We want a remote control robot for next autumn's toy range, for children from three up. It's a chunky white and red character that walks, turns, dances, sings and fires soft discs from its mouth, on nine commands from its own infrared remote. Plan on 100,000 a year, made for us under contract. We'd like to sell other colours later from the same tooling, and the colours mustn't wear off in small hands.

It should really look as if it walks: legs stepping, arms swinging, body upright. It has to cross a metre of hard, dry floor in 15 seconds without falling over. Children will also pose the arms by hand, and nothing should break when they do. The pack has eight discs. The robot should hold all of them, fire one per key press and throw it at least 80 cm, with less than 0.08 J in the disc. It mustn't throw the coins and marbles that will get posted into it. Keep it under 270 mm tall and 180 mm wide with the arms down, and under 650 g for robot and remote with cells in. The robot runs at 4.5 V on ordinary AA cells (up to 14.5 by 50.5 mm), the remote on AA too, with battery doors to IEC 62115. For ten seconds each, hips, shoulders and arms must take a 0.45 N·m twist, and ears and hands a 70 N pull.

The maker is a general toy factory. It has die casting, painting and pad printing, board assembly, sewing, plastics and rubber moulding, press work, wire forming and packing, and motor, electronics and fastener suppliers close by.

# The design

## What the brief fixes

Five AA cells weigh about 115 g and four small motors 68 g. Of the 650 g that leaves some 465 g for everything else, so the head, torso, limbs and remote are hollow shells with walls of about 1.6 mm. Other colours from the same tools means that each colour gets its own pieces, coloured right through, with no paint.

The height is stacked from the floor: hips at 84 mm, three cells lying across the back (44 mm), neck at 141, mouth at 171, discs above the mouth, crest at 240. The width limit keeps the arms close: each shoulder ball sits 43.7 mm from the middle.

## The main choices

| Question | Option | What the sizes say | Result |
|---|---|---|---|
| Walking | Lift each foot | Legs stand 37.5 mm out and a foot reaches 25 mm inward, so the body must lean over 12 mm sideways at each step | Falls when nudged |
| | One drive unit, rigid legs | Stable, but nothing steps | Misses the look |
| | A driven wheel in each foot, free legs | Both feet stay down | Chosen |
| Firing | Sprung plunger | The 0.007 J of a shot also sends a 5 g coin off at 1.7 m/s | Throws coins |
| | Two driven rollers | Two roller motors and the feed take 2.2 A at their limits | Hard on AA cells |
| | One driven roller, one idler | 1.3 A with the feed; grips only what is over 33 mm wide | Chosen |

## Stepping without balancing

Each foot has a driven wheel 25 mm behind the ankle and a free toe wheel 28 mm ahead. The feet are pulsed in turn. A rocker in the pelvis carries a 2 mm spring-steel rod into both thighs, so one leg goes back as the other goes forward.

Free hips and ankles alone would let the torso fold. A link inside each leg, 10 mm behind its pivots and 58 mm long like the leg from hip to ankle, makes a parallelogram that keeps the torso upright over a flat foot. A slot in the thigh stops the swing at ±10°, which is 58 × sin 10° = 10 mm each way.

The motor turns at 7,500 rpm under load. Gears of 8:32, 8:32 and 8:30 give 60:1, so the wheel turns at 125 rpm. The tyre is 24.5 mm once stretched on: 0.16 m/s with both feet running, and about 0.08 m/s when they take turns.

At nine tenths per stage, the wheel gets 0.55 mN·m × 60 × 0.73 = 24 mN·m, or 2 N at the floor. Rolling a 450 g robot takes about 0.4 N. One driven wheel carries some 1.2 N and grips with about 0.8 N, so it slips before the motor labours.

## Throwing foam and nothing else

Discs are 35 mm across and 4.5 mm thick, in foam of about 0.3 g. They drop through a hatch in the crown into a round magazine that takes ten. Two ridges, 34.2 mm apart, hold the lowest disc back. A crank with 9 mm throw drives a pusher, which feeds that disc into the rollers. The pusher is 4 mm high, so the next disc rides over it. At rest it presses a switch, so one key press is one turn and one disc.

The feed motor works through 100:1. It gives 40 mN·m, or about 4 N at the pusher, and 8 N at its current limit.

The roller's tyre is 20.9 mm when stretched on. At 12,500 rpm its rim runs at 13.7 m/s. The disc rolls along the idler and leaves at about half that, 6.8 m/s. Falling 171 mm takes 0.19 s, so it would fly 1.27 m without drag.

A single coin up to 33 mm passes between the rollers without being pinched, though it may brush the driven roller. A coin under 17 mm can lie in a disc's hole, though, and leave with the disc. A marble can't enter the 5.3 mm chute; if it jams the pusher, the controller stops the motor after 0.5 s.

So a coil in the deck, under the lowest disc, must sense metal and keep the launcher's motors off until the coin is out; it adds a circuit and two leads through the neck, and has to be tuned past the steel around it. Whether it fits beside the pusher's slot, with the yoke running just below, must still be checked. Against stiff caps, the ridges must stand 32 mm apart, 1 mm less than the rollers, and further forward, or the next disc could land on them; whether the pusher still gets a disc through has to be tested.

## Arms that swing, and get wrenched

A lever on each hip reaches 31 mm up to a fork on the shoulder, 21 mm below the shoulder's axis. It turns 10° of leg into about 14° of arm, the opposite way. The fork grips the shoulder through an O-ring, estimated to slip at 0.15 N·m, so a child who turns an arm puts only about 7 N on the lever. A second O-ring holds the arm at any lift from 0 to 65°.

The hand is the hard case. A 70 N pull at the palm acts 38 mm outside the shoulder's bearing, which makes 2.7 N·m. With the arm lifted to its stop and the hand pulled upward, the lever is 62 mm and the moment 4.3 N·m. A 10 mm journal with a 5 mm bore would see 47 MPa, more than ABS stands. So the journal is 12 mm in its bearing, where the same 4.3 N·m gives 26 MPa; the stem in the fork is 10 mm. The journal's corners are drawn sharp, which raises that: they need a radius, and the peak has to be worked out. So does the arm's stop, which takes 70 N × 48.5 mm = 3.4 N·m.

A forward pull on the lifted hand bends the journal across the seam between its halves. If they slide on each other, their section modulus falls from 164 to 71 mm³ and they see 61 MPa, too much again. The ball's cone should meet its socket and share the load, but that needs proving. So the halves must be glued along the seam, to bend as one.

An ear is held by two washer-head screws, both above the point of pull. The lower one takes 70 × 16.5 / 13 = 89 N, about 3 MPa in its thread. A pull on the fin's tip, 39.5 mm up, loads the upper one more; that sum is still to be done.

## Supply and wires

Each motor's bridge limits its current: 0.51 A for a foot, 0.36 A for the feed, 0.91 A for the roller. Walking and firing never coincide, so the cells give 1.5 A at most, through a resettable fuse.

Two leads pass through each hollow hip and twelve through the neck. All have their plugs on beforehand, so the hip's window is 5 by 4 mm. The two four-way plugs differ in pitch. The four two-way ones are alike, so the final test must catch a swap.

## Pieces and processes

At 100,000 a year every plastic piece earns a mould. Shells are split so that nearly everything inside opens to the seam. Most ribs and bosses have 0.6° of draft, skins 2°, and most windows where the mould's halves meet lean 4°.

| Pieces | Material | Process |
|---|---|---|
| Shells, limbs, ears, crown, launcher's deck and covers, motor clamps, doors, key panel | ABS | Injection moulding |
| Eye and chest lenses | Tinted PC, clear to infrared | Injection moulding |
| Gears, gearboxes, wheels, roller, idler, pusher, rocker, links, levers, forks | Acetal | Injection moulding; slides on steel and ABS with a little grease |
| Tyres | TPE, 70 Shore A | Injection moulding, stretched on |
| Key mat | Silicone | Compression moulding over nine carbon pills |
| Discs | Foam | Pressed in a mould |
| Axles; hinge pin | C10C; hardened 23MnB4 | Cut wire, knurled |
| Hip rods | Spring steel 301 | Cut wire |
| Battery contacts; cell springs | DC01; spring steel | Stamped; coiled; plated |
| Three boards | FR4 | Etched and reflowed |

Bought: four 130-size motors, speaker, switches, lamps, carbon pills, pins, O-rings, screws and cells.

## Building and opening it

Gearboxes go into the feet, feet into the legs, and both legs are joined by their rods on a jig. The launcher is built as a unit and closed into the head. Legs, arms and head are then laid into the back shell, the board is screwed in, and the chest closes over them with four screws. Owners need a tool only for the battery doors. Their screws have a thin neck that turns in a hole too small for the thread, so they stay with the door.

## Check against the brief

| Target | Verdict |
|---|---|
| Under 270 mm tall, 180 mm wide | Met: 240 and about 163 mm |
| Under 650 g | Met on estimate: 560 g |
| 4.5 V, AA cells | Met: three in the robot, two in the remote; each has 14.7 mm across, and at 50.5 mm long leaves its spring 3 mm (1.6 mm solid) |
| IEC 62115 doors | Tool and captive screw provided; to be tested |
| Legs step, arms swing, body upright | Met for legs and arms: ±10° at the hips, about ±14° at the shoulders; open for the body, which wobbles a few degrees |
| 1 m in 15 s without falling | About 12.5 s by calculation; to be tested |
| Arms posed by hand | The O-rings slip until an arm meets a stop or the ear; to be tested |
| Eight discs, one per press | Met as drawn: ten fit, one per crank turn; to be tested with the closer ridges |
| 80 cm throw | To be tested; drag and slip are estimates |
| Under 0.08 J | Met: about 0.04 J even at full rim speed and 15,000 rpm |
| No coins or marbles thrown | Met for marbles; a single coin under 33 mm isn't pinched, but how far a brush with the roller sends it is to be tested; missed for a coin under 17 mm in a disc's hole, which leaves with the disc, and for a stiff cap, or two coins side by side, of 33 to 34 mm, which would be gripped |
| 0.45 N·m on hip, shoulder, arm | To be tested; the hip's stop sees 45 N |
| 70 N on ear | To be worked out at the fin's tip, then tested |
| 70 N on hand | 26 MPa in the journal, corners not counted, with the arm lifted and the hand pulled upward; missed by the journal alone when that hand is pulled forward, so its halves must be glued; the corners and the arm's stop are to be worked out, then all tested with the socket's help |
| Nine commands | Met: nine keys |
| Turns, dances, sings | Feet driven separately and a speaker are in; turning against the toe wheels' skid and the controller's program aren't shown yet |
| From three up; 100,000 a year, next autumn | Not shown: safety tests for the age, mould cavities and tooling time are to be worked out |
| Colours that last, other colours | Met: coloured through |

Some weak spots stay open. The running fits leave the torso a few degrees of wobble; the hips and ankles, which have the most play, need closer fits, unless the buyer finds it upright enough. The hard toe wheels skid in turns. The sole clears the floor by only 2 mm, and the heel's skid by 0.7 mm, so thick rugs stop it. Nothing is sealed. The current limits rest on chip ratings and need a bench test.

The model that follows still lacks the changes I ask for above: two at the launcher, the glue and radii at the shoulders' journals, and the closer fits at the hips and ankles if the buyer wants them. I won't release it for tooling until all are in.

design.py (build123d, millimetres) builds the pieces and their assembly, and ends with product, the parts list, where each made piece names the folder of its shop programs. Its other words: bodies: what moves as one, the first standing still; joins: how the copies of a body hold; joints: a tree, each at 0 in the pose drawn; loose: taken away before the rest moves; stops: copies that meet at the end of a range; loops: pins that close a linkage; couples: gears, screws, belts and cables; followers: pushed along until they touch; rolls: how it runs on the floor; cables: drawn only; order: each copy with the way it comes from, and how far; show: about six seconds of the product at work; along: threaded on before the wire is fixed; beside: lies by the product; yearly: how many are made in a year; spec: the ratings, loads, sizes and flows of such a product; drives: what moves each axis. Part 1 of 4:

FILE: design.py
"""Infrared disc-firing toy robot, with its remote, seven foam discs beside it and one loaded."""

import math
from functools import cache

from build123d import *


# A half shell is built with its parting face on Z = 0 and its dome toward +Z; Y is the height above the floor.
# An outline is a list of corners (x, y) or (x, y, radius). A name in _HALF is one side of a symmetric outline.


def polar(at, radius, degrees):
    return at[0] + radius * math.cos(math.radians(degrees)), at[1] + radius * math.sin(math.radians(degrees))


def pair(*points):
    return [(side * x, y) for x, y in points for side in (1, -1)]


def rect(x0, x1, y0, y1, *radius):
    return [(x, y, *radius) for x, y in ((x0, y0), (x1, y0), (x1, y1), (x0, y1))]


# ---- Moulding and fastening
WALL = 1.6
RIB = 1.2
DRAFT = 0.6  # degrees, on bosses and ribs
SKIN_DRAFT = 2  # degrees, where a skin leaves its parting line
SHUT_OFF = 4  # degrees, where a mould's halves shut on each other across a window
CORNER, ROOT = WALL / 2, WALL / 4  # radii in the inside corners between walls, and at the roots of ribs
RELIEF, BEVEL = 0.8, 0.6  # height of the raised panels, and half the width of their sloping edge
PLAY = 0.15  # a side, in moulded running fits
SCREW, SCREW_HEAD, WASHER_HEAD = 2.3, 4.4, 7  # tapping screws for plastics
PILOT, CLEAR, WELL = 1.85, 2.6, 4.9  # their pilot hole, clearance hole and counterbore
BOSS, TUBE = 4.6, 7.3  # outside of a screw boss, and of the tube round a counterbore
SPIGOT = 1  # a boss enters its tube by this, and so locates the halves
PIN, PIN_TIGHT, PIN_SEAT, PIN_FREE = 2, 1.96, 2.05, 2.15  # steel shafts and their pressed, located and running holes
PIN_FUNNEL = 0.45  # lead-in of a seat that comes down blind over a standing pin

# ---- Head
HEAD_HALF = [(0, 230.5), (27, 225.7), (41, 216.5), (50, 201), (52, 186), (49.5, 169, 0.79), (39, 155, 0.8), (29.5, 149.3, 0.8), (15, 145, 0.79), (0, 143.8, 0.79)]
HEAD_CENTRE, HEAD_FULL = (0, 188), 0.76
HEAD_DEPTH = 40  # each way from the seam
HEAD_SIDE = 46  # the flats under the ears
NECK_X, NECK_Z, NECK_TOP, NECK_FLANGE, NECK_WALL = 16, 10, 152, 2.5, 2.2
NECK_SHELF = 141  # underside of the torso's shelf
HEAD_SCREWS = pair((31, 215), (40.4, 180))
HEAD_MEETS = 7  # the bosses end this far before the seam
EYE, EYE_D, EYE_RIM = (23.3, 193), 30, 3.4
EYE_SEAT, EYE_FLANGE = 27.8, 1.2
FACET, FACET_RISE = 4.4, 1
MOUTH_W, MOUTH_H, MOUTH_Y = 39, 5.5, 171
EYE_BOARD, EYE_BOARD_SCREWS = (78, 18), [(0, 187.5), (0, 198.5)]
BOARD = 1.2  # laminate
SPEAKER_AT, SPEAKER_D, SPEAKER_SEAT = (0, 193), 28, 36
GRILLE = [SPEAKER_AT] + [polar(SPEAKER_AT, r, 90 + 360 * k / n) for r, n in ((5, 7), (9.9, 14)) for k in range(n)]

# ---- Ears, about their own centre
EAR_Y = 186.5
EAR_PROFILE = [(25.4, 0), (25.35, 1.4), (24.3, 5, 3), (19, 8.6, 8), (13.6, 10.4), (13.2, 11.6, 0.6), (9, 12), (8.6, 12.8, 0.5), (0, 13)]
EAR_ROOM = [(23.9, -0.5), (22.8, 4.1, 2), (18.2, 7.1, 6), (11.8, 9.2), (7.5, 10.9), (0, 11.3)]
EAR_FIN = [(-11, 14), (11, 14), (2.2, 39.5, 1), (-2.2, 39.5, 1)]  # side view
EAR_FIN_EDGE = [(13, 0), (24.5, 0), (40, 2), (40, 4.5), (13, 9.6)]  # front view (y, z)
EAR_RIDGE = [(-6, 12), (6, 12), (1.5, 34.5, 0.8), (-1.5, 34.5, 0.8)]
EAR_RIDGE_EDGE = [(11, 3), (35, 3), (35, 6.3), (22, 9.8), (11, 11.3)]
EAR_GROOVES = range(135, 406, 15)  # degrees
EAR_POSTS, EAR_RIB = [(0, 3.5), (0, 16.5)], 1  # a rib ties each post to the rim, fore and aft

# ---- Crown: the magazine's hatch, in the robot's own axes
CROWN_HALF = [(0, -38.1, 70), (13, -37.4, 40), (23.2, -34.2, 2.5), (26.3, -16, 30), (26.3, 14, 30), (21, 30, 4), (0, 31.5, 60)]
CROWN_HEM_HALF = [(0, 212.2, 100), (22, 214.6, 6), (30, 225), (30, 205)]  # its lower edge, from the front
CROWN_RISE, CROWN_DEPTH, CROWN_GAP = 4, 38.2, 0.05
CREST_HALF = [(0, -33), (11, -32), (15.2, -26), (15.6, -5), (15.2, 16), (11, 23), (0, 24.5)]
CREST_BASE, HEIGHT = 214, 240
CREST_SCOOP = (6, 8.6, 223.7, -29.5, -25.6)  # half width below and above, floor, back wall below and above
CREST_ARCH_HALF, CREST_ARCH = [(0, 235, 16), (9, 232.4), (9, 220)], 0.9  # the arched step in the scoop's back wall, from the front, and its height
HATCH_HINGE, KNUCKLE_D, KNUCKLE_X, LUG_X = (35, 222.2), 5.2, 5, 11
HATCH_OPEN, KNURL_HOLE = 100, 1.98
HATCH_THROAT = 1.75  # the lugs clip over the pin: a hatch that is forced past its stop unclips
HATCH_RING, HATCH_GAP = (2, 1), 0.75  # O-rings squeezed between the knuckle and the lugs hold the hatch where it is put

# ---- Gears: module 0.5, 20 degrees; the pinions are shifted out and the wheels in
MODULE, SHIFT, BACKLASH, FACE, LAYER = 0.5, 0.4, 0.1, 2.5, 2.8
PINION_TEETH, WHEEL_TEETH, AXLE_TEETH, CRANK_TEETH = 8, 32, 30, 50
PINION_L, DOUBLE_L = 4, 5.5
STAGE, AXLE_STAGE, CRANK_STAGE = (MODULE * (PINION_TEETH + teeth) / 2 for teeth in (WHEEL_TEETH, AXLE_TEETH, CRANK_TEETH))

# ---- 130-size motor, FA-130 case
MOTOR_D, MOTOR_FLATS, MOTOR_L, MOTOR_CAP = 20.1, 15.1, 25, 5
MOTOR_BOSS, MOTOR_BOSS_H, MOTOR_SHAFT_L = 6.1, 1.6, 9
MOTOR_SHAFT_HOLE = 3.5  # it frees the shaft's tip, whatever its length and end play
MOTOR_REAR_BOSS, MOTOR_REAR_BOSS_H = 10, 2.3
MOTOR_TAG_X, MOTOR_TAG_Y, MOTOR_TAG_Z = 4, 9.5, -23  # the tips of the two tags, on a flat of the cap

DISC_D, DISC_HOLE, DISC_T = 35, 17, 4.5

# ---- Launcher, in the robot's x and y, with Z = 0 on the floor of the chute
DECK, CHUTE_H = 1.5, 5.3
DECK_Z = MOUTH_Y - CHUTE_H / 2
MAGAZINE_D, MAGAZINE_Y, MAGAZINE_H = 36.5, 8, 62
GATE_W, GATE_Y, GATE_RIDGE = 34.2, 1, 2.6  # two ridges hold the lowest disc back until it is pushed
DECK_HALF = [(0, -36.4, 40), (20, -34.2, 30), (38, -23.5, 12), (43.6, -12, 8), (43.6, 12, 8), (38, 23.5, 12), (20, 34.2, 30), (0, 36.4, 40)]
COVER_HALF = [(0, -36.4, 40), (20, -34.2, 30), (37.3, -23.8, 5), (37.3, 19, 4), (24, 30, 3), (12, 33.4, 3)]
LEAD_FENCE = rect(-10, 10, 32.1, 33.3)  # behind the magazine, it keeps the feed motor's leads off the pusher
ROLLER_D, ROLLER_HUB, ROLLER_H, NIP = 20, 16, 4.4, 1.5
ROLLER_STRETCH = 1.2  # it keeps the tyre on at full speed, and adds 0.5 to the nip
ROLLER = ((DISC_D - NIP + ROLLER_D) / 2, -12.5)
IDLER = (-ROLLER[0], ROLLER[1])
COVER_SCREWS, COVER_MEETS, COVER_GRIP = pair((24, -27), (17.5, 25)), 4.6, 1.4
CRANK, THROW, CRANK_PIN, CRANK_POST, CRANK_BORE = (0, 6), 9, 3.4, 4, 4.2
FEED_MOTOR, FEED_MOTOR_Z = (-28.3, 9), -3.9
FEED_GEAR_2 = (CRANK[0] - CRANK_STAGE, CRANK[1])
FEED_SPAN = math.dist(FEED_MOTOR, FEED_GEAR_2)
FEED_BEARING = math.atan2(FEED_GEAR_2[1] - FEED_MOTOR[1], FEED_GEAR_2[0] - FEED_MOTOR[0]) - math.acos(FEED_SPAN / 2 / STAGE)
FEED_GEAR_1 = (FEED_MOTOR[0] + STAGE * math.cos(FEED_BEARING), FEED_MOTOR[1] + STAGE * math.sin(FEED_BEARING))
FEED_LOW = -12.5  # underside of the first gear
FEED_FLOOR = FEED_LOW - 0.6
FEED_COVER = [(-32.6, -9.4, 8), (-19.5, -9.4), (-19.5, -15.5, 3), (-11.5, -15.5, 3), (-11.5, -9.4), (15, -9.4, 12), (15, 8.5), (21.5, 8.5, 3), (21.5, 17, 3),
              (8, 21.5, 8), (-8, 21.5, 8), (-32.7, 12.5, 5)]
FEED_SCREWS, FEED_MEETS = [(-15.5, -11.5), (17.5, 13)], -8
GUIDE_W, PUSHER_W, PUSHER_END, YOKE_Z = 6, 24, 34.4, -4
YOKE_FRONT, YOKE_BACK = 4.4, 6  # from the middle of its slot
HOME_SWITCH, HOME_X, HOME_CRADLE = (8, 6, 4), 8.8, 1  # detector switch behind the yoke, and the wall round it
HOME_PLUNGER, HOME_TRAVEL, HOME_PRESSED = 2, 2, 1.2  # it closes at 0.6, which is 21 degrees of the crank before the pusher rests
HOME_FACE = CRANK[1] + THROW + YOKE_BACK + 1.8
CLAMP_REACH = 13.3  # from a motor's axis to its clamp's screw
WIRE_WAY, WIRE_SLIT = rect(27, 36, 8, 17, 2), rect(30.4, 32.6, 16, 40)  # plugged leads are laid in through the slit

# ---- Battery bays for AA cells (IEC LR6, 14.5 x 50.5 at most), about the middle of the floor, cells along X
CELL_D, CELL_L, CELL_PITCH = 14.3, 50.3, 14.7
CONTACT_T, CONTACT_W, CONTACT_H, CONTACT_SLOT = 0.4, 12, 14.4, 1
PIP_D, PIP_H = 1.7, 1  # it meets a cell's plus, or centres the spring at a minus
CELL_SPRING, CELL_SPRING_WIRE, CELL_SPRING_COILS = 4.6, 0.4, 4
CELL_SPRING_FREE, CELL_SPRING_FITTED = 7, 3.2  # 2.4 N on the shortest cell (49.2) and 3.5 N on the longest
TAG_W, TAG_L, BARB = 2.6, 4.5, 0.15
BAY_L, BAY_H = CELL_L + 2 * CONTACT_T + PIP_H + CELL_SPRING_FITTED, 15
DOOR_TABS, DOOR_TAB_W, DOOR_LAP, DOOR_SLIDE, DOOR_TILT = (-10, 10), 6, 0.8, 2.4, 12
DOOR_SCREW_L, DOOR_SCREW_NECK, DOOR_SCREW_NECK_L = 8, 1.6, 3  # captive (IEC 62115): its neck turns in a hole that its thread can't drop through

# ---- Torso
TORSO_HALF = [(0, 158), (18, 156), (29, 149.3), (32.5, 143), (37.6, 127), (38.6, 113, 0.86), (40.8, 96, 0.92), (39.5, 83, 0.92), (28.7, 71.9, 0.86), (16.8, 65.6), (0, 62.7)]
TORSO_CENTRE, TORSO_FULL = (0, 110), 0.8
TORSO_DEPTH = 29.3  # each way from the seam
CHEST_PLATE_HALF = [(10.8, 137.5, 4), (11.6, 162), (45, 162), (45, 114.5), (26, 108), (17.8, 106.2, 1), (14.9, 109.8, 1)]
WAIST_HALF = [(14.2, 108.4, 1), (17.3, 104.7, 1), (26.4, 106.6), (45, 113), (45, 105.5), (17.8, 99.1, 1), (13.5, 104, 2)]
HIP_FLARE = [(45, 104), (31.5, 94), (45, 94)]
HIP_PANEL = [(31, 90.5), (23, 87.3, 1), (21, 76.8, 1), (31, 73.8)]
CROTCH_HALF = [(13, 69.4, 1), (19.5, 60)]
NOTCH_X, NOTCH_Y = 28.7, 95.3
CHEST_LENS_HALF = [(0, 128.8, 20), (7.9, 130.3, 1.8), (10, 136.6, 2), (20.5, 139.7, 7), (26.5, 135.5, 9), (30.6, 127, 2.5), (26.5, 118.3, 9), (22, 115.2, 5), (0, 114.6, 60)]
LENS_RIM, LENS_FOOT = 1.6, 19.8
TORSO_SCREWS, TORSO_MEETS = pair((32.6, 113), (9.5, 69.2)), 3
TORSO_CELLS, BAY_Y, BAY_FLOOR = 3, 119, 15
SWITCH_PANEL = rect(-16, 16, 79.2, BAY_Y - TORSO_CELLS * CELL_PITCH / 2 - DOOR_LAP - PLAY)
SWITCH_Y, SWITCH, SWITCH_LEVER, SWITCH_TRAVEL = 87.2, (12.7, 6.9, 8), (4, 3, 4), 4  # slide switch SPDT
SWITCH_SCREWS = pair((9.1, SWITCH_Y))
MAIN_BOARD, MAIN_BOARD_AT, MAIN_BOARD_Z = (41, 41), (0, 115.5), 2
MAIN_BOARD_SCREWS = pair((17.3, 132.7), (17.3, 98.3))

# ---- Hips and shoulders
LEG_X, HIP_Y, ANKLE_Y, STRIDE = 37.5, 84, 26, 10
HIP_JOURNAL, HIP_FLATS, HIP_END = 12, 9.6, 16.2  # the journal reaches in to x = HIP_END
HIP_RIB, HIP_HUB = (14.8, 16.4), 14.6  # the second bearing, in which the arm lever's hub turns
HIP_WINDOW, HIP_SCREW = rect(-2.5, 2.5, -0.2, 3.8, 0.5), (0, -3)  # about the hip's axis; the window passes a ZH plug, 4.5 x 3.4
LINK_OFFSET, HIP_ROD_L = 10, 77
ROCKER_Y, ROCKER_HUB, TRUNNION = 75, 7.4, 3
SHOULDER, BALL_R = (43.7, 136.2), 13.4
SHOULDER_COLLAR, SHOULDER_JOURNAL, SHOULDER_STEM, SHOULDER_BEARING, GUSSET_RISE = 20.6, 12, 10, (27.9, 29.9), 0.35  # the journal takes the pull on a hand
JAW_Y = 126  # the lower end of the back shell's shoulder bearings
SHOULDER_FLANGE, SHOULDER_PEG = 15.6, (35.2, 141)  # the peg clocks the ball's halves
LEVER_X, LEVER_T, LEVER_L, LEVER_PIN = NOTCH_X - WALL - 0.2, 2, 31, 3  # its outer face
FORK_HUB, FORK_HUB_X, FORK_X, FORK_TIP = 13.4, (21, 25.7), (22.5, 24.7), 4.2
CLUTCH_RING, CLUTCH_X, CLUTCH_GROOVE = (7.5, 1.5), 23.5, (7.8, 2)  # an O-ring in the fork's hub slips at about 0.15 N m when an arm is turned by hand

# ---- Arms and hands, as on the robot's left
ARM = [(53, 144.6), (62, 140.3), (66.8, 136), (73, 128.2), (76.3, 120), (77.6, 110), (75.8, 101), (65, 96.5), (55.5, 100), (50, 113), (46.2, 122.4), (46, 130), (49, 139)]
ARM_CENTRE, ARM_FULL = (64, 118), 0.62
ARM_DEPTH = 12
ARM_PLATE = [(82, 113.3), (70, 110.6, 20), (57.5, 110.3, 4), (51, 125), (51, 135), (58.8, 135, 1), (58.8, 150), (82, 150)]
ARM_STRIPE = [(74.6, 129.5), (69.5, 122, 12), (59.3, 117.2, 1.4), (59.3, 113.6, 1.4), (67, 114, 20), (76, 117.4, 1.5), (74.2, 124)]
WRIST, WRIST_ANGLE = (66.5, 104.8), 5
WRIST_X, WRIST_Z = 5.5, 4.2  # half sizes of the hand's neck
ARM_SCREWS = [(65.5, 115.5), (63, 128.5)]
TONGUE_WAY, ARM_EYE, ARM_TONGUE, LIFT = -35, 10.6, 3.8, 65
FRICTION_RING, RING_SQUEEZED = (4.5, 1.5), 1.2  # O-ring, bore x cord
SHOULDER_MEETS = ARM_TONGUE + RING_SQUEEZED + SPIGOT
GUSSET = [(38.5, 151), (44.5, 133.6), (34.5, 121.5), (29, 121.5), (29, 151)]
PALM = [(66, 108.5), (75.5, 105.3), (79.4, 98.2), (80.7, 90.5), (79.4, 83.3), (75, 75.8), (68.5, 76), (65, 81.4), (63, 85.4), (58.8, 85.6), (53.6, 87), (53.2, 92.6), (57.4, 103.8)]
PALM_CENTRE, PALM_FULL = (68, 94), 0.66
PALM_DEPTH = 11
HAND_PLATE = [(73.5, 108), (77.6, 92, 25), (73, 76), (85, 76), (85, 108)]
GLOVE_ENDS = [[(50, 96.4), (61, 83.4), (50, 80)], [(62, 82.6), (80, 75.6), (62, 68)]]  # where thumb and fingers leave the glove
FINGERS = [((56.7, 89.6), (53.9, 83.3), 3, 2.45), ((69.4, 79.5), (62.8, 75.3), 3.2, 2.45), ((73.6, 78.7), (66, 74.8), 2, 1.5)]  # root, tip and their radii
HAND_PEGS, PEG = [(62, 95), (73, 87)], 2.4

# ---- Legs, split down the middle: X is the robot's y. Rows of (y, outer height, inner height, half depth)
LEG = [(94.6, 4.5, 7.6, 4), (93.5, 7.7, 8.1, 8.5), (90, 11.5, 8.2, 13.7), (83, 13.8, 8.2, 16.5), (75, 13.4, 8.2, 16), (70, 12.2, 8.2, 14.7), (69, 13.6, 9.2, 15.6),
       (64.2, 14.9, 16.3, 17.2), (59, 14.9, 16.5, 17.5), (55.7, 14, 16, 16.8), (54.8, 15.2, 17, 17.8), (47, 21, 22.6, 22.2), (36, 25.7, 26.4, 26.4), (22, 27.9, 27.9, 29.3), (7, 27.3, 27.3, 29.5)]
LEG_ROOM = [(93, 3.5, 6, 3.5), (92, 6.3, 6.5, 7.4), (89, 10.2, 6.6, 12.4), (83, 12.2, 6.6, 14.9), (75, 11.8, 6.6, 14.4), (69.2, 10.6, 6.6, 13), (67.8, 12.2, 8, 14.2),
            (63.3, 13.3, 14.6, 15.6), (59, 13.3, 14.9, 15.9), (54.9, 12.4, 14.3, 15.1), (53.6, 14.1, 15.8, 16.6), (46.2, 19.6, 21.2, 20.8), (35.6, 24.1, 24.8, 24.9), (22, 26.3, 26.3, 27.7), (5, 25.7, 25.7, 27.9)]
LEG_CREASES = (5, 6, 7, 9, 10)
LEG_FULL, THIGH_FLAT = {40: 0.74, 30: 0.8, 0: 0.88}, 0.9  # fullness above each height
LEG_HEM = [(-40, 42.8), (-27, 34.4, 8), (-22.8, 23, 25), (-17, 13.5, 15), (-8, 9.3, 12), (7, 9.3, 12), (15.5, 15, 15), (20.5, 29, 25), (23.5, 40, 6), (40, 49), (40, 0), (-40, 0)]
LEG_BAND = [(-40, 66), (-19.5, 43.6, 12), (-17, 30, 25), (-12, 17, 12), (0, 13, 12), (11, 18, 12), (15.8, 36, 25), (18, 49.5, 5), (40, 59), (40, 0), (-40, 0)]
SHIN_STRIP = [(-5, 53, 2), (5, 53, 2), (8, 33), (-8, 33)]
KNEE_PAD = rect(-8.5, 8.5, 57, 68, 4.5)
ANKLE_CAP = [(0, 22), (13, 22), (12, 28.7, 1.5), (8, 29.7), (7.4, 30.3, 0.5), (0, 30.7)]
ANKLE_STUB, ANKLE_SEAT = 6, 25
THIGH_SCREW, THIGH_LUG, THIGH_MEETS = (-12.8, 83.5), 9.4, 2.4
SHIN_SCREWS = [(-19.8, 43.2), (18.2, 45.5)]
SHIN_LIPS = [(147, 10.6), (27, 11.9)]  # the bearing and height at which each counterbore's thin lip ends in a land
LINK_Z, LINK_T, LINK_W = 0.8, 3.2, 3.8
LINK_SLEEVE, LINK_SLEEVE_Z, LINK_PLAY = 4.2, (-0.9, 7.9), 0.12  # the upper eye stands in the thigh's slot, where the rod finds it

# ---- Feet: the side view, with the fullness at each point
FOOT = [(-45.5, 6, 0.62), (-44, 14, 0.58), (-38.5, 21.5, 0.56), (-30, 25.5, 0.56), (-23, 28.8, 0.6), (-14, 36, 0.7), (0, 39.5, 0.8), (14, 38.3, 0.78), (27, 32, 0.8),
        (37.5, 23, 0.92), (42, 10, 0.94), (39.5, -3, 0.92), (20, -11, 0.85), (-25, -11, 0.75), (-42.5, -2.5, 0.68)]
FOOT_CENTRE, FOOT_HALF_W = (-2, 8), 24.9
SOLE = 2
WELT = [(-60, 7), (-60, 5.2), (-43.4, 5.2), (-42, -5), (-24, -5), (-18.5, 5), (18.5, 5), (24, -5), (60, -5), (60, 7)]  # notched under the toe and along the sides
TOE_CAP = [(-50, 5), (-50, 30), (-31.5, 30), (-28.5, 21, 3), (-26, 16.5, 1), (-18, 14.5, 1), (-15, 5)]
FOOT_SCREWS = [(-40.6, 6.6), (22.5, 28.1)]
AXLE, TYRE_D, WHEEL_D, WHEEL_W, AXLE_L = (25, 12), 24, 19, 9, 28
TYRE_STRETCH, TYRE_BEAD = 0.6, 0.3
HEEL_SKID = [(35.2, 2.8), (36.6, 0.7, 1), (40, 0.7, 1), (41, 2.8)]  # catches the robot when it rocks back
TOE_WHEEL, TOE_WHEEL_D, TOE_WHEEL_W, TOE_PIN_L = (-28, 6), 12, 8, 16

# ---- Foot gearbox: the axle at the origin, the train along X
TRAIN_SLOPE, GEARBOX_Z = 10, 6.5
GEAR_2, GEAR_1, FOOT_MOTOR = ((AXLE_STAGE + k * STAGE, 0) for k in range(3))
GEARBOX = [(-9.8, -9.9, 9.6), (20, -10.2, 30), (36, -9, 3.5), (36, 9, 3.5), (20, 10.2, 30), (-9.8, 9.9, 9.6)]
GEARBOX_SCREWS = [(32.6, 5.6), (32.6, -5.6)]
GEAR_LOW, LID_Z, LID_T, LID_PEG, MOTOR_SLEEVE = WALL + 0.4, 11, 1.5, 1.8, 9
GEAR_PIN_L, PIN_FLOOR = 12, 0.8
LID_LIP, LID_LIP_H = [(10, 8.7), (19, 8.75), (19, 7.3), (10, 7.3)], 1.5

# ---- Remote, standing on its lower end
REMOTE_HALF = [(0, 127.2), (18, 126.4), (27.5, 122.6), (33.6, 113), (35.4, 98), (36.5, 70), (35.4, 57.5), (31.4, 47), (30.3, 36), (31.6, 16), (31, 3), (24, -6), (0, -8)]
REMOTE_CENTRE, REMOTE_FLAT, REMOTE_FULL = (0, 62), 0.72, 0.72
REMOTE_FRONT, REMOTE_BACK = 10.5, 17
REMOTE_HOOD_HALF = [(20, 132), (13, 114.3, 1.2)]
REMOTE_STRAP_HALF = [(6.4, 31.6, 1.5), (6.4, 24.5, 1), (5, 23), (5, 7.5), (8, 5.5), (10.5, -2)]
REMOTE_LOZENGE_HALF = [(5.6, 37.2, 1), (7.9, 35.6, 0.6), (5.6, 34, 1)]
REMOTE_WING = [(40, 117), (21.8, 101, 1), (23, 75.5, 1), (40, 59.5), (40, 77.5), (28.6, 79.5, 1), (28.6, 95.5, 1), (40, 99.5)]
REMOTE_FLANK = [(26.3, 71), (25.7, 56.7, 8), (17.8, 41.2, 4), (16.9, 7, 2), (21.5, -2), (36, -2), (36, 15), (30, 13.5), (27.8, 17.3, 2), (28.6, 27.5, 1), (22.2, 37, 4), (23.7, 43.6, 8), (31.3, 61, 2), (30.6, 65.6, 1)]
REMOTE_GRIP = [(36, 43.5), (28.2, 41, 1), (26.6, 34.5, 1), (30.6, 29.3), (36, 29)]
REMOTE_PATCH = [(20, 114.3, 0.6), (24, 114, 0.6), (26.5, 108.8, 0.6), (23, 104.5, 0.6), (20.2, 106, 0.6)]
REMOTE_WINDOWS = [[(19.6, y + 3.5, 0.6), (19.6, y + 9, 0.6), (26, y + 3.2, 0.6), (26, y - 2.8, 0.6)] for y in (21.5, 12.4, 3.3)]
REMOTE_INLAY = [(32, 104.7), (24.6, 99.5), (25.4, 76.8), (33.5, 68.5), (33.5, 73.7), (27.4, 77.8), (27, 97.3), (32, 100.5)]
REMOTE_GROOVES = [(8.6, 35.6), (7.2, 26.2), (5.8, 17.2)]
PANEL_HALF = [(13, 111.8), (16, 113.2), (17.4, 109.8), (19, 102.6), (19.8, 75), (22.2, 71.6), (22.2, 42, 21.5)]
KEY_Y, FIRE_KEY_D, STATUS_Y = 84, 10.6, 108.8
ARROW_KEY = [(-6.8, 7.6, 1.6), (0, 9.2, 9), (6.8, 7.6, 1.6), (6.8, 16.6, 1.8), (0, 17.7, 20), (-6.8, 16.6, 1.8)]  # about the fire key
CORNER_KEY = [(5.2, 24.8, 1.2), (16.2, 24.8, 1.2), (17.4, 15.6, 1.5), (14.4, 14.6, 1.2), (10.5, 18.6, 8), (5.2, 20.2, 1.2)]
REMOTE_BOARD_HALF, REMOTE_BOARD_Z = [(22, 112.6), (29.5, 103), (29.5, 60), (25, 52)], 4.1
MAT_T, MAT_WEB, WEB_SPAN, KEY_TRAVEL, KEY_TOP = 2.4, 0.5, 1.1, 0.5, 12.4
PILL, PILL_T = 4, 0.5
REMOTE_BOARD_SCREWS = pair((25, 97), (26.4, 64))
REMOTE_SCREWS = pair((19, 117.5), (25, 10))
REMOTE_CELLS, REMOTE_BAY_Y = 2, 38
EMITTER_Y = 120.6

# ---- Wiring: the middle, pins and pitch of each socket or row of solder pads on its board
LEAD, SUPPLY_LEAD = 0.9, 1.1  # 28 and 24 AWG
MAIN_SOCKETS = {"supply": ((0, -17.2), 2, 2), "left": ((9.5, -17.2), 2, 1.5), "right": ((-9.5, -17.2), 2, 1.5),
                "eyes": ((-9.9, 17.2), 4, 1.25), "speaker": ((-2.8, 17.2), 2, 1.5), "roller": ((2.8, 17.2), 2, 1.5), "feed": ((9.9, 17.2), 4, 1.5)}
CURRENT_SENSE, SENSE_VOLTS = {"left": 0.39, "right": 0.39, "feed": 0.56, "roller": 0.22}, 0.2  # ohms; each motor's bridge chops its current at these volts
EYE_PADS, REMOTE_SOCKET, EMITTER_PADS = ((-EYE[0], -6), 4, 3.6), ((25, -9), 2, 1.5), ((25, 4), 2, 3.6)

# ---- What lies beside the robot
REMOTE_AT = (-131.5, -30)
STACK_AT, STACK = (140, -14), ("Yellow", "Red", "Blue", "Yellow", "Red")
LEAN, LEAN_WAY = 26.5, 38


# ======== Modelling helpers ========
def tan(degrees):
    return math.tan(math.radians(degrees))


def flip(points):
    """The outline on the other side of the Y axis."""
    return [(-p[0], *p[1:]) for p in reversed(points)]


def both(half):
    """The whole of a symmetric outline."""
    return half + [p for p in flip(half) if p[0]]


def around(points):
    """Each point of a closed outline with its two neighbours."""
    return zip(points[-1:] + points[:-1], points, points[1:] + points[:1])


def outward(points):
    """Gives the outward normal to a direction along the outline."""
    turn = math.copysign(1, sum(b[0] * c[1] - b[1] * c[0] for _, b, c in around(points)))
    return lambda way: Vector(way.Y, -way.X) * turn


def outline_edges(points, z=0.0, grow=0.0):
    """The lines and arcs of an outline at height z, moved outward by grow."""
    normal, ends, edges = outward(points), [], []
    for (a, b, c), point in zip(around([Vector(p[0], p[1], z) for p in points]), points):
        u, v = (b - a).normalized(), (c - b).normalized()
        mitre = (normal(u) + normal(v)) / (1 + u.dot(v))
        corner, convex = b + mitre * grow, math.copysign(1, normal(v).dot(u))
        radius = max(point[2] + grow * convex, 0.1) if len(point) > 2 else 0
        run = radius * tan(u.get_angle(v) / 2)
        ends.append((corner - u * run, corner - (mitre - mitre.normalized()) * radius * convex, corner + v * run))
    for _, here, following in around(ends):
        if (here[2] - here[0]).length > 1e-6:
            edges.append(Edge.make_three_point_arc(*here))
        edges.append(Edge.make_line(here[2], following[0]))
    return edges


def outline(points, z=0.0, grow=0.0):
    return Wire(outline_edges(points, z, grow))


def slab(points, z0, z1, draft=0.0, grow=0.0):
    """An outline drawn from z0 to z1; it widens on the way by the draft angle."""
    if not draft:
        return Solid.extrude(Face(outline(points, z0, grow)), (0, 0, z1 - z0))
    return Solid.make_loft([outline(points, z0, grow), outline(points, z1, grow + abs(z1 - z0) * tan(draft))], ruled=True)


def rod(at, d, z0, z1, draft=0.0):
    """A pin or hole of diameter d at z0; it widens toward z1 by the draft angle."""
    base, length = Plane((at[0], at[1], z0), x_dir=(1, 0, 0), z_dir=(0, 0, z1 - z0)), abs(z1 - z0)
    return Solid.make_cone(d / 2, d / 2 + length * tan(draft), length, base) if draft else Solid.make_cylinder(d / 2, length, base)


def cross_rod(y, z, d, x0, x1):
    """A pin or hole along X."""
    return Solid.make_cylinder(d / 2, abs(x1 - x0), Plane((x0, y, z), x_dir=(0, 0, -1), z_dir=(x1 - x0, 0, 0)))


def cross_slab(points, x0, x1, draft=0.0):
    """An outline (y, z) drawn along X."""
    return Plane.YZ * slab(points, x0, x1, draft)


def turned(profile):
    """A profile (radius, z) turned about Z."""
    return Solid.revolve(Face(Plane.XZ * outline(profile)), 360, Axis.Z)


def above(z, reach=300):
    return slab(rect(-reach, reach, -reach, reach), z, z + reach)


def sewn(nets, rims):
    """The solid inside cubic patches (nets of 4 x 4 points), closed by flat faces (rims: lists of Bezier spans)."""
    span = lambda points: Edge.make_bezier(*points) if len(points) > 2 else Edge.make_line(*points)
    return Solid(Shell([Face.make_bezier_surface(net) for net in nets] + [Face(Wire([span(s) for s in rim])) for rim in rims]))


def dome(points, centre, height, full, flat=0.1, grow=0.0, closed=False):
    """A smooth skin that rises from a curve through the points to a crown over centre.

    full: 0.55 gives an ellipse in section, 0.9 a rounded box; a third number at a point sets it there.
    flat: the share of the outline that stays flat on top. closed: with its mirror image below Z = 0.
    """
    spots, middle, normal = [Vector(p[0], p[1]) for p in points], Vector(*centre), outward(points)
    ways = [((b - a).normalized() * (c - b).length + (c - b).normalized() * (b - a).length).normalized() for a, b, c in around(spots)]
    knots = [(s + normal(way) * grow, way, p[2] if len(p) > 2 else full) for s, way, p in zip(spots, ways, points)]
    top = Vector(0, 0, height + grow)
    lean = tan(SKIN_DRAFT) * height / min((s - middle).length for s in spots)

    def meridian(spot, k):
        return [middle + (spot - middle) * f + top * h for f, h in ((1, 0), (1 - lean * k, k), (flat + (1 - flat) * k, 1), (flat, 1))]

    nets = []
    for _, (a, u, j), (b, v, k) in around(knots):
        third = (b - a).length / 3
        nets.append([meridian(a, j), meridian(a + u * third, j), meridian(b - v * third, k), meridian(b, k)])
    under = [[[Vector(p.X, p.Y, -p.Z) for p in line] for line in net] for net in nets] if closed else []
    rim = lambda patches, i: [[line[i] for line in net] for net in patches]
    return sewn(nets + under, [rim(nets, 3), rim(under, 3) if closed else rim(nets, 0)])


def arched(rows, creases, grow=0.0):
    """A smooth skin through arches across X: rows of (y, height, half span, fullness), top first, creased at the rows named."""
    rows = [(y + grow * (i == 0), h + grow, d + grow, k) for i, (y, h, d, k) in enumerate(rows)]
    steps = [[q - p for p, q in zip(a, b)] for a, b in zip(rows, rows[1:])]
    lengths = [math.hypot(*step[:3]) for step in steps]

    def handle(row, span):
        if row in creases or row in (0, len(steps)):
            return [s / 3 for s in steps[span]]
        rates = zip((s / lengths[row - 1] for s in steps[row - 1]), (s / lengths[row] for s in steps[row]))
        return [2 * p * q / (p + q) * lengths[span] / 3 if p * q > 0 else 0 for p, q in rates]

    def arch(row, side):
        y, h, d, k = row
        return [Vector(side * x, y - z * tan(1), z) for x, z in ((d, 0), (d - k * h * tan(SKIN_DRAFT), k * h), (k * d, h), (0, h))]

    nets = {side: [] for side in (1, -1)}
    for i, (a, b) in enumerate(zip(rows, rows[1:])):
        guides = a, [p + s for p, s in zip(a, handle(i, i))], [p - s for p, s in zip(b, handle(i + 1, i))], b
        for side in nets:
            nets[side].append([arch(row, side) for row in guides])
    chords = [[arch(row, side)[0] for side in nets] for row in (rows[0], rows[-1])]
    caps = [[arch(row, 1), arch(row, -1), chord] for row, chord in zip((rows[0], rows[-1]), chords)]
    base = [[line[0] for line in net] for net in nets[1] + nets[-1]] + chords
    return sewn(nets[1] + nets[-1], [*caps, base])


def one(shapes):
    """The solids of a boolean's result, as one shape."""
    solids = [s for shape in (shapes if isinstance(shapes, list) else [shapes]) for s in shape.solids()]
    return solids[0] if len(solids) == 1 else Compound(solids)


def common(shape, *tools):
    """What of the shape lies in any of the tools."""
    return one(shape.intersect(tools[0] if len(tools) == 1 else one(tools[0].fuse(*tools[1:]))))


def height_of(skin, x, y):
    return max((point.Z for point, _ in skin.find_intersection_points(Axis((x, y, 0), (0, 0, 1)))), default=0)


def bevelled(points, foot, top, rise, bevel=BEVEL, flank=0.6):
    """A block over an outline. Its sides slope from the skin foot to rise above the skin top, down to a share (flank) of their height."""
    crown = max(corner.Z for corner in foot.vertices())
    level = lambda skin, p: max(height_of(skin, p.X, p.Y), flank * crown)

    def ring(grow, height):
        lines = [edge.positions([k / n for k in range(n + 1)]) for edge in outline_edges(points, 0, grow) for n in [2 + int(edge.length / 3)]]
        return [Edge.make_spline([Vector(p.X, p.Y, height(p)) for p in line], parameters=list(range(len(line)))) for line in lines]

    draft = math.copysign(0.3, bevel)
    rings = [ring(bevel + draft, lambda p: -2), ring(bevel, lambda p: level(foot, p) - 0.4),
             ring(-bevel, lambda p: level(top, p) + rise + 0.4), ring(-bevel - draft, lambda p: crown + 5)]
    sides = [Face.make_surface_from_curves(a, b) for low, high in zip(rings, rings[1:]) for a, b in zip(low, high)]
    return Solid(Shell(sides + [Face(Wire(rings[0])), Face(Wire(rings[-1]))]))


def panels(skin, outlines, rise=RELIEF, on=0.0):
    """The raised panels of a shell; skin(grow) gives its surface, and on is the height of what they stand on."""
    return common(skin(on + rise), *[bevelled(points, skin(on), skin(on), rise) for points in outlines])


def within(skin, features):
    """Bosses and ribs, cut off where they leave the skin; they may reach past the parting face."""
    return one(one(features[0].fuse(*features[1:]) if features[1:] else features[0]).cut(one(above(0).cut(skin))))


def corners(part, where=lambda p: True, hollow=True):
    """A part's sharp inside (or outside) edges; where: a test of an edge's middle."""
    faces_at, found = {}, []
    for face in part.faces():
        for edge in face.edges():
            faces_at.setdefault(edge, []).append(face)
    for edge, faces in faces_at.items():
        if len(faces) == 2 and where(edge @ 0.5):
            a, b = (face.normal_at(edge @ 0.5) for face in faces)
            if a.get_angle(b) > 15 and (a.cross(b).dot(edge % 0.5) < 0) == hollow:
                found.append(edge)
    return found


def on_level(z):
    return lambda p: abs(p.Z - z) < 0.001


def rounded(room, radius, where=lambda p: True):
    """A hollow with its edges rounded, all but those on the parting face."""
    return room.fillet(radius, corners(room, lambda p: abs(p.Z) > 0.001 and where(p), hollow=False))


def facets(centre, columns, rows, height, size=FACET, rise=FACET_RISE):
    """A block whose top is a field of small pyramids on the surface height(x, y)."""
    spot = lambda i, j: (centre[0] + (i - columns / 2) * size, centre[1] + (j - rows / 2) * size)
    top = {(i, j): Vector(*spot(i, j), height(*spot(i, j))) for i in range(columns + 1) for j in range(rows + 1)}
    faces = []
    for i in range(columns):
        for j in range(rows):
            corners = [top[i, j], top[i + 1, j], top[i + 1, j + 1], top[i, j + 1]]
            apex = sum(corners, Vector()) / 4 + Vector(0, 0, rise)
            faces += [[a, b, apex] for _, a, b in around(corners)]
    floor = lambda p: Vector(p.X, p.Y, 0)
    sides = [[top[i, j] for i in range(columns + 1)] for j in (0, rows)] + [[top[i, j] for j in range(rows + 1)] for i in (0, columns)]
    faces += [side + [floor(side[-1]), floor(side[0])] for side in sides]
    faces.append([floor(top[corner]) for corner in ((0, 0), (columns, 0), (columns, rows), (0, rows))])
    return Solid(Shell([Face(Wire.make_polygon(face)) for face in faces]))


def boss(at, tip, root=50):
    return rod(at, BOSS, tip, root, DRAFT)


def peg(at):
    return Pos(*at) * turned([(0, 0), (PEG / 2, 0), (PEG / 2, -2.9, 0.4), (0, -2.9)])


def pilot(at, tip, depth):
    """A boss's pilot hole with its lead-in; a negative depth goes toward -Z."""
    way = math.copysign(1, depth)
    return Pos(*at, tip) * turned([(0, -way), (SCREW / 2, -way), (SCREW / 2, 0), (PILOT / 2, way * 0.3), (PILOT / 2 - abs(depth) * tan(DRAFT), depth), (0, depth)])


def tube(at, meets, root=50):
    """The tube round a counterbore; the other half's boss meets it at the height given."""
    return rod(at, TUBE, meets - math.copysign(SPIGOT, root - meets), root, DRAFT)


def web(at, reach, z):
    """Joins a boss or tube to the side wall beside it, which lies outward along X, within reach."""
    return slab(rect(*sorted((at[0], at[0] + math.copysign(reach, at[0]))), at[1] - 2.8, at[1] + 2.8), z, 50, DRAFT)


def counterbore(at, meets, root=50, grow=0.0):
    """What is cut from a tube: the boss's socket, the screw's hole and the room for its head."""
    way = math.copysign(1, root - meets)
    head = rod(at, WELL + 2 * grow, meets + way * (WALL - grow), root, DRAFT)
    return [head, rod(at, CLEAR, meets - way, meets + way * (WALL + 1)), rod(at, BOSS + PLAY, meets, meets - way * (SPIGOT + 0.1), 4)]


def counterbores(spots, meets, root=50):
    return [cut for at in spots for cut in counterbore(at, meets, root)]


def other_hand(part):
    return part.mirror(Plane.YZ)


# ======== Head ========
@cache
def head_skin(grow=0.0):
    skin = dome(both(HEAD_HALF), HEAD_CENTRE, HEAD_DEPTH, HEAD_FULL, grow=grow)
    return common(skin, slab(rect(-HEAD_SIDE, HEAD_SIDE, 100, 300), -1, 50, -DRAFT, grow))


def whole_head(grow, depth=HEAD_DEPTH):
    """Both halves of the head's skin, in the robot's axes."""
    return Plane.XZ * dome(both(HEAD_HALF), HEAD_CENTRE, depth, HEAD_FULL, grow=grow, closed=True)


def neck_room(grow=0.0):
    return slab(rect(NECK_WALL - NECK_X, NECK_X - NECK_WALL, NECK_SHELF - 6, NECK_TOP), NECK_Z - NECK_WALL + grow, -1, DRAFT, grow)


def hatch_opening(side, grow=0.0):
    """The notch over the magazine in the face (side 1) or the back of the head (side -1)."""
    r, y = MAGAZINE_D / 2 + DECK + 0.5 + grow, -side * MAGAZINE_Y
    foot, top = r + (y + 2) * tan(SHUT_OFF), r - r * tan(SHUT_OFF)
    notch = [(-foot, -2), (-top, y + r, r - 0.3), (top, y + r, r - 0.3), (foot, -2)] if side < 0 else [(-r + 1, -2), (-13, y + r, 14), (13, y + r, 14), (r - 1, -2)]
    return Plane.XZ * slab(notch, -250, -214)


def ear_notches():
    return [cross_rod(EAR_Y + y, 0, BOSS + 2 * PLAY, side * (HEAD_SIDE - 3), side * (HEAD_SIDE + 1)) for _, y in EAR_POSTS for side in (1, -1)]


@cache
def head_half():
    """What the face and the back of the head share."""
    flange = rect(-NECK_X - NECK_FLANGE, NECK_X + NECK_FLANGE, NECK_SHELF - PLAY - WALL, NECK_SHELF - PLAY)
    rails = [rect(x0, x1, y, y + RIB) for x0, x1 in ((-50, -40), (40, 50)) for y in (DECK_Z - DECK - 0.3 - RIB, DECK_Z + 0.3)]
    with BuildPart() as shell:
        add(head_skin())
        add(slab(rect(-NECK_X, NECK_X, NECK_SHELF - 1, NECK_TOP), 0, NECK_Z, -DRAFT))
        add(slab(flange, 0, NECK_Z + NECK_FLANGE - 0.5, -DRAFT))
        add(head_skin(-WALL), mode=Mode.SUBTRACT)
        add(within(head_skin(-WALL / 2), [slab(rail, 0, 35, DRAFT) for rail in rails]))  # they carry the launcher
        fillet(corners(shell.part), ROOT)
        add([neck_room(), *ear_notches()], mode=Mode.SUBTRACT)
    return shell.part


def eye_bore(side):
    return rod((side * EYE[0], EYE[1]), EYE_D + 0.2, HEAD_DEPTH + 1, EYE_SEAT - 1, 1)


def eye_key(reach=1.2, grow=0.0):
    return slab(rect(-1, 1, -EYE_D / 2 - reach, -EYE_D / 2 + 0.5), EYE_SEAT - 0.5, EYE_SEAT + 1.2 + grow, grow=grow)


def lower_lip():
    """The scoop under the mouth."""
    half = MOUTH_W / 2 - 1
    rings = [outline([(-half, y, 2), (0, y - sag, 60), (half, y, 2), (half, top), (-half, top)], z)
             for y, top, sag, z in ((MOUTH_Y - 2.2, MOUTH_Y + 1, 0.3, HEAD_DEPTH - 3), (MOUTH_Y - 5.5, MOUTH_Y + 1.3, 1.2, HEAD_DEPTH + 0.5))]
    return Solid.make_loft(rings, ruled=True)


def make_face_shell():
    mouth = rect(-MOUTH_W / 2, MOUTH_W / 2, MOUTH_Y - MOUTH_H / 2, MOUTH_Y + MOUTH_H / 2, MOUTH_H / 2 - 0.3)
    board_seat = EYE_SEAT - EYE_FLANGE
    collars = [rod(at, EYE_D + 0.6 + 2 * RIB, EYE_SEAT, 45, 1) for at in pair(EYE)]
    with BuildPart() as shell:
        add(head_half())
        add(within(head_skin(-WALL / 2), collars + [boss(at, board_seat) for at in EYE_BOARD_SCREWS]))
        fillet(corners(shell.part, lambda p: p.Z > EYE_SEAT), ROOT)
        add(within(head_skin(-WALL / 2), [boss(at, HEAD_MEETS) for at in HEAD_SCREWS]))
        add([eye_bore(1), eye_bore(-1), *[rod(at, EYE_D + 1.2, EYE_SEAT, EYE_SEAT + 0.5, -45) for at in pair(EYE)]], mode=Mode.SUBTRACT)  # the lead-in clears the lens's fillet
        add([Pos(*at) * eye_key(2, PLAY) for at in pair(EYE)], mode=Mode.SUBTRACT)
        add([slab(mouth, HEAD_DEPTH - 8, HEAD_DEPTH + 1), lower_lip()], mode=Mode.SUBTRACT)
        add(hatch_opening(1), mode=Mode.SUBTRACT)
        add([pilot(at, HEAD_MEETS, 17) for at in HEAD_SCREWS] + [pilot(at, board_seat, 11) for at in EYE_BOARD_SCREWS], mode=Mode.SUBTRACT)
    return shell.part


def hatch_knuckle():
    z, y = HATCH_HINGE
    r = KNUCKLE_D / 2
    neck = [(y - r - 0.3, 26), (y + r + 0.3, 26), (y + r, z + r, r - 0.1), (y - r, z + r, r - 0.1)]
    return common(cross_slab(neck, -KNUCKLE_X - 1, KNUCKLE_X + 1), slab(rect(-KNUCKLE_X, KNUCKLE_X, 200, 240), 25, 45, -DRAFT))


def make_head_back():
    seat = rod(SPEAKER_AT, SPEAKER_D + 0.3 + 2 * RIB, SPEAKER_SEAT - 2, 45, DRAFT)
    with BuildPart() as shell:
        add(head_half())
        add(one(hatch_knuckle().cut(head_skin(-WALL / 2))))
        add(within(head_skin(-WALL / 2), [seat] + [tube(at, -HEAD_MEETS) for at in HEAD_SCREWS] + [web(at, 6, 0) for at in HEAD_SCREWS[2:]]))
        add(rod(SPEAKER_AT, SPEAKER_D + 0.3, SPEAKER_SEAT, SPEAKER_SEAT - 3), mode=Mode.SUBTRACT)
        add(common(head_skin(-WALL + 0.1), rod(SPEAKER_AT, SPEAKER_D - 4, SPEAKER_SEAT - 1, 45)), mode=Mode.SUBTRACT)
        add([rod(at, 3, SPEAKER_SEAT, 45) for at in GRILLE], mode=Mode.SUBTRACT)
        add([hatch_opening(-1), cross_rod(HATCH_HINGE[1], HATCH_HINGE[0], KNURL_HOLE, -LUG_X, LUG_X), *counterbores(HEAD_SCREWS, -HEAD_MEETS)], mode=Mode.SUBTRACT)
    return shell.part


def eye_tilt():
    """The plane in which an eye's rim lies."""
    return Plane((0, 0, HEAD_DEPTH - 3.7), x_dir=(1, 0, -0.25), z_dir=(0.25, 0.1, 1))


def eye_room(grow=0.0):
    return common(rod((0, 0), EYE_D - 2 * RIB + 2 * grow, HEAD_DEPTH + 3, EYE_SEAT - 3, DRAFT), eye_tilt() * rod((0, 0), 50, -20, 0.5 + grow))

@cache
def make_left_eye_lens():
    tilt, inner = eye_tilt(), EYE_D / 2 - EYE_RIM
    rim = turned([(inner, -20), (inner + 6, -20), (inner + 6, 0.2), (inner + 2, 2.6, 1), (inner + 0.3, 2.6, 0.3), (inner, 1.5)])
    cut_glass = facets((0, 0), 6, 6, lambda x, y: 23 - (x * x + y * y) / 110)
    with BuildPart() as lens:
        add(tilt * rim)
        add(tilt * Pos(0, 0, -20) * common(cut_glass, rod((0, 0), 2 * inner + 0.4, 1, 30)))
        add(rod((0, 0), EYE_D - 0.1, HEAD_DEPTH + 5, EYE_SEAT - 0.5, DRAFT), mode=Mode.INTERSECT)
        add(rod((0, 0), EYE_D + 2.6, EYE_SEAT - EYE_FLANGE, EYE_SEAT))  # bonded to its collar
        fillet(corners(lens.part, on_level(EYE_SEAT)), RIB / 2)
        add(eye_key())
        add(rounded(eye_room(), RIB / 2, lambda p: p.Z > EYE_SEAT), mode=Mode.SUBTRACT)
    return lens.part


def make_right_eye_lens():
    return other_hand(make_left_eye_lens())


def make_eye_board():
    with BuildPart() as board:
        with BuildSketch():
            Rectangle(*EYE_BOARD)
            with Locations([(x, y - EYE[1]) for x, y in EYE_BOARD_SCREWS]):
                Circle(CLEAR / 2, mode=Mode.SUBTRACT)
        extrude(amount=BOARD)
    return board.part


def ear_fin_room():
    return common(slab([(-7.5, 17), (7.5, 17), (1.6, 34), (-1.6, 34)], -0.5, 12, -4), cross_slab([(15, -1), (36, -1), (36, 3.5), (15, 7.6)], -15, 15))


def make_ear():
    groove = Plane.XZ * slab([(14.8, 9.7), (17.6, 8.6), (20.4, 7.3), (20.4, 12), (14.8, 12)], -0.5, 0.5)
    ribs = [slab(rect(-30, 30, y - EAR_RIB / 2, y + EAR_RIB / 2), 0, 13, DRAFT) for _, y in EAR_POSTS]
    with BuildPart() as ear:
        add(turned([(0, 0)] + EAR_PROFILE))
        add([Rot(0, 0, angle) * groove for angle in EAR_GROOVES], mode=Mode.SUBTRACT)
        add(common(slab(EAR_FIN, 0, 13, -3), cross_slab(EAR_FIN_EDGE, -15, 15)))
        add(common(slab(EAR_RIDGE, 2, 13, -3), cross_slab(EAR_RIDGE_EDGE, -15, 15)))
        add([one(room.cut(*ribs)) for room in (turned([(0, -0.5)] + EAR_ROOM), ear_fin_room())], mode=Mode.SUBTRACT)
        add([boss(at, -WALL - PLAY, top) for at, top in zip(EAR_POSTS, (11.8, 8.6))])
        add([pilot(at, -WALL - PLAY, depth) for at, depth in zip(EAR_POSTS, (12.5, 9.5))], mode=Mode.SUBTRACT)
    return ear.part


def crest(grow=0.0):
    return Pos(0, 0, CREST_BASE) * dome(both(CREST_HALF), (0, -2), HEIGHT - CREST_BASE, 0.93, 0.4, grow)


def crest_scoop(grow=0.0):
    low, high, floor, near, far = CREST_SCOOP
    return Solid.make_loft([outline(rect(-w, w, -45, y, 0.8), z, grow) for w, y, z in ((low, near, floor - grow), (high, far, HEIGHT + 1))], ruled=True)


def crest_arch():
    """The arched panel on the scoop's back wall."""
    _, _, floor, near, far = CREST_SCOOP
    plate = [(near - CREST_ARCH, floor - 0.5), (near + 0.5, floor - 0.5), (far + 0.5, HEIGHT + 1), (far - CREST_ARCH, HEIGHT + 1)]
    return common(cross_slab(plate, -10, 10), Plane.XZ * slab(both(CREST_ARCH_HALF), 20, 35))


def crown_body(grow=0.0, corner=0.0, root=0.0):
    """The cap with its crest, before the head is cut from it; corner: the radius between the cap's top and its skirt; root: that round the crest."""
    cap = common(whole_head(CROWN_RISE + grow, CROWN_DEPTH), slab(both(CROWN_HALF), CREST_BASE - 5, HEIGHT, -2, grow + 0.4))
    if corner:
        cap = rounded(cap, corner, lambda p: p.Z > CREST_BASE)
    body = one(cap.fuse(crest(grow)))
    if root:
        body = body.fillet(root, corners(body))
    return one(body.cut(crest_scoop(-grow)))


def crown_lugs():
    y, z = HATCH_HINGE
    r = KNUCKLE_D / 2
    lug = [(y - r, z - r, r - 0.1), (y + r - 0.9, z - r, 2.6), (y + 5, z + 1), (y + 4.97, z + r, 0.5), (y - 6, z + r + 2.2), (y - 6, z), (y - r - 0.1, z)]
    stop = whole_head(0.02).rotate(Axis((0, y, z), (1, 0, 0)), HATCH_OPEN)  # the heel lies on the head when the hatch is open
    face = KNUCKLE_X + HATCH_GAP - 0.1
    cheek = [(face + 0.9, z - 3.2), (face, z - 1.6), (face + 0.1, z + 8), (LUG_X - 0.1, z + 8), (LUG_X, z - 3.2)]  # its ramp squeezes the ring
    return common(one(cross_slab(lug, -15, 15).cut(stop)), *[Plane.XZ * slab(points, -45, -20) for points in (cheek, flip(cheek))])


def hatch_eyes(grow=0.0):
    """The hole for the pin, and the flared throat under it."""
    y, z = HATCH_HINGE
    throat = [(y + u, z + v) for u, v in both([(HATCH_THROAT / 2 + grow, 0), (HATCH_THROAT / 2 + grow, -1), (PIN / 2 + 0.4 + grow, -3.2)])]
    return [cross_rod(y, z, PIN_FREE + 2 * grow, -LUG_X - 1, LUG_X + 1), cross_slab(throat, -LUG_X - 1, LUG_X + 1)]


def crown_hem():
    return Plane.XZ * slab(both(CROWN_HEM_HALF), 10, 45)


def knuckle_notch():
    y, z = HATCH_HINGE
    return slab(rect(-KNUCKLE_X - 0.1, KNUCKLE_X + 0.1, y - 8, y), z + KNUCKLE_D / 2 + 0.6, z - 6, DRAFT)


def make_crown():
    with BuildPart() as crown:
        add([crown_body(root=CORNER), crest_arch()])
        add(crown_lugs())
        add([crown_body(-WALL, CORNER), whole_head(CROWN_GAP)], mode=Mode.SUBTRACT)
        add([crown_hem(), knuckle_notch(), *hatch_eyes()], mode=Mode.SUBTRACT)
    return crown.part


def make_hinge_pin():  # knurled in the knuckle
    return steel_rod(2 * LUG_X)


# ======== Gears ========
def toothed(teeth, z0, z1):
    """An involute spur gear with a tooth on +X."""
    shift, addendum = (SHIFT, 0.8) if teeth == PINION_TEETH else (-SHIFT, 1.1)
    pitch, alpha = MODULE * teeth / 2, math.radians(20)
    base, tip, root = pitch * math.cos(alpha), pitch + MODULE * (addendum + shift), pitch - MODULE * (1.25 - shift)
    involute = lambda angle: math.tan(angle) - angle
    half = lambda r: (math.pi / 2 + 2 * shift * math.tan(alpha) - BACKLASH / 2 / MODULE) / teeth + involute(alpha) - involute(math.acos(min(base / r, 1)))
    spot = lambda r, k, side: Vector(*polar((0, 0), r, 360 * k / teeth + side * math.degrees(half(r))), z0)
    foot = base if base > root + 0.15 else root
    flank, edges = (foot, (foot + tip) / 2, tip), []
    for k in range(teeth):
        edges += [Edge.make_three_point_arc(*[spot(r, k, side) for r in flank]) for side in (-1, 1)]
        edges += [Edge.make_line(spot(tip, k, -1), spot(tip, k, 1)), Edge.make_line(spot(root, k, 1), spot(root, k + 1, -1))]
        edges += [Edge.make_line(spot(root, k, side), spot(foot, k, side)) for side in (-1, 1) if foot > root]
    return Solid.extrude(Face(Wire(edges)), (0, 0, z1 - z0))


def bore(d, z0, z1, draft=0.0, lead=0.15):
    """A hole with a lead-in at z0; it narrows toward z1 by the draft angle."""
    way = math.copysign(1, z1 - z0)
    return turned([(0, z0 - way), (d / 2 + lead, z0 - way), (d / 2 + lead, z0), (d / 2, z0 + way * 2 * lead), (d / 2 - abs(z1 - z0) * tan(draft), z1), (0, z1)])


def pin_seat(at, mouth, floor, lead=0.15):
    return Pos(*at) * bore(PIN_SEAT, mouth, floor, lead=lead)


def make_pinion():
    """The end with the lead-in faces the motor; the other one, Z = 0, stands free and carries the gate."""
    with BuildPart() as gear:
        add(toothed(PINION_TEETH, 0, PINION_L))
        add(bore(PIN_TIGHT, PINION_L, -1), mode=Mode.SUBTRACT)
    return gear.part


def make_double_gear():
    with BuildPart() as gear:
        add(toothed(WHEEL_TEETH, 0, FACE))
        add(toothed(PINION_TEETH, FACE, DOUBLE_L))
        add(bore(PIN_FREE, 0, DOUBLE_L + 1), mode=Mode.SUBTRACT)
    return gear.part


def make_crank_gear():
    with BuildPart() as gear:
        add(toothed(CRANK_TEETH, 0, FACE))
        with Locations((THROW, 0, FACE)):
            Cylinder(CRANK_PIN / 2, FACE, align=(Align.CENTER, Align.CENTER, Align.MIN))
        chamfer(gear.edges().group_by(Axis.Z)[-1], 0.5)
        add(bore(CRANK_BORE, 0, FACE + 1), mode=Mode.SUBTRACT)
    return gear.part


# ======== Launcher ========
def motor_shape(at, z0, z1, grow, draft=0.0, angle=90):
    """A motor's section, with its long axis at the angle given."""
    can = common(rod((0, 0), MOTOR_D + 2 * grow, z0, z1, draft), slab(rect(-20, 20, -MOTOR_FLATS / 2, MOTOR_FLATS / 2), z0, z1, draft, grow))
    return Pos(*at) * Rot(0, 0, angle) * can


def motor_sleeve(at, mouth, root, grow, angle=90):
    """The outside of a motor's pocket, rounded where the flats end."""
    sleeve = motor_shape(at, mouth, root, grow, DRAFT, angle)
    return sleeve.fillet(RIB, corners(sleeve, lambda p: abs(p.Z - (mouth + root) / 2) < 1, hollow=False))


def motor_seat(at, floor, mouth, play, angle=90):
    """The pocket for a motor's front; its fillet is smaller than the can's."""
    pocket = motor_shape(at, floor, mouth, play, DRAFT, angle)
    return pocket.fillet(RIB / 2, corners(pocket, on_level(floor), hollow=False))
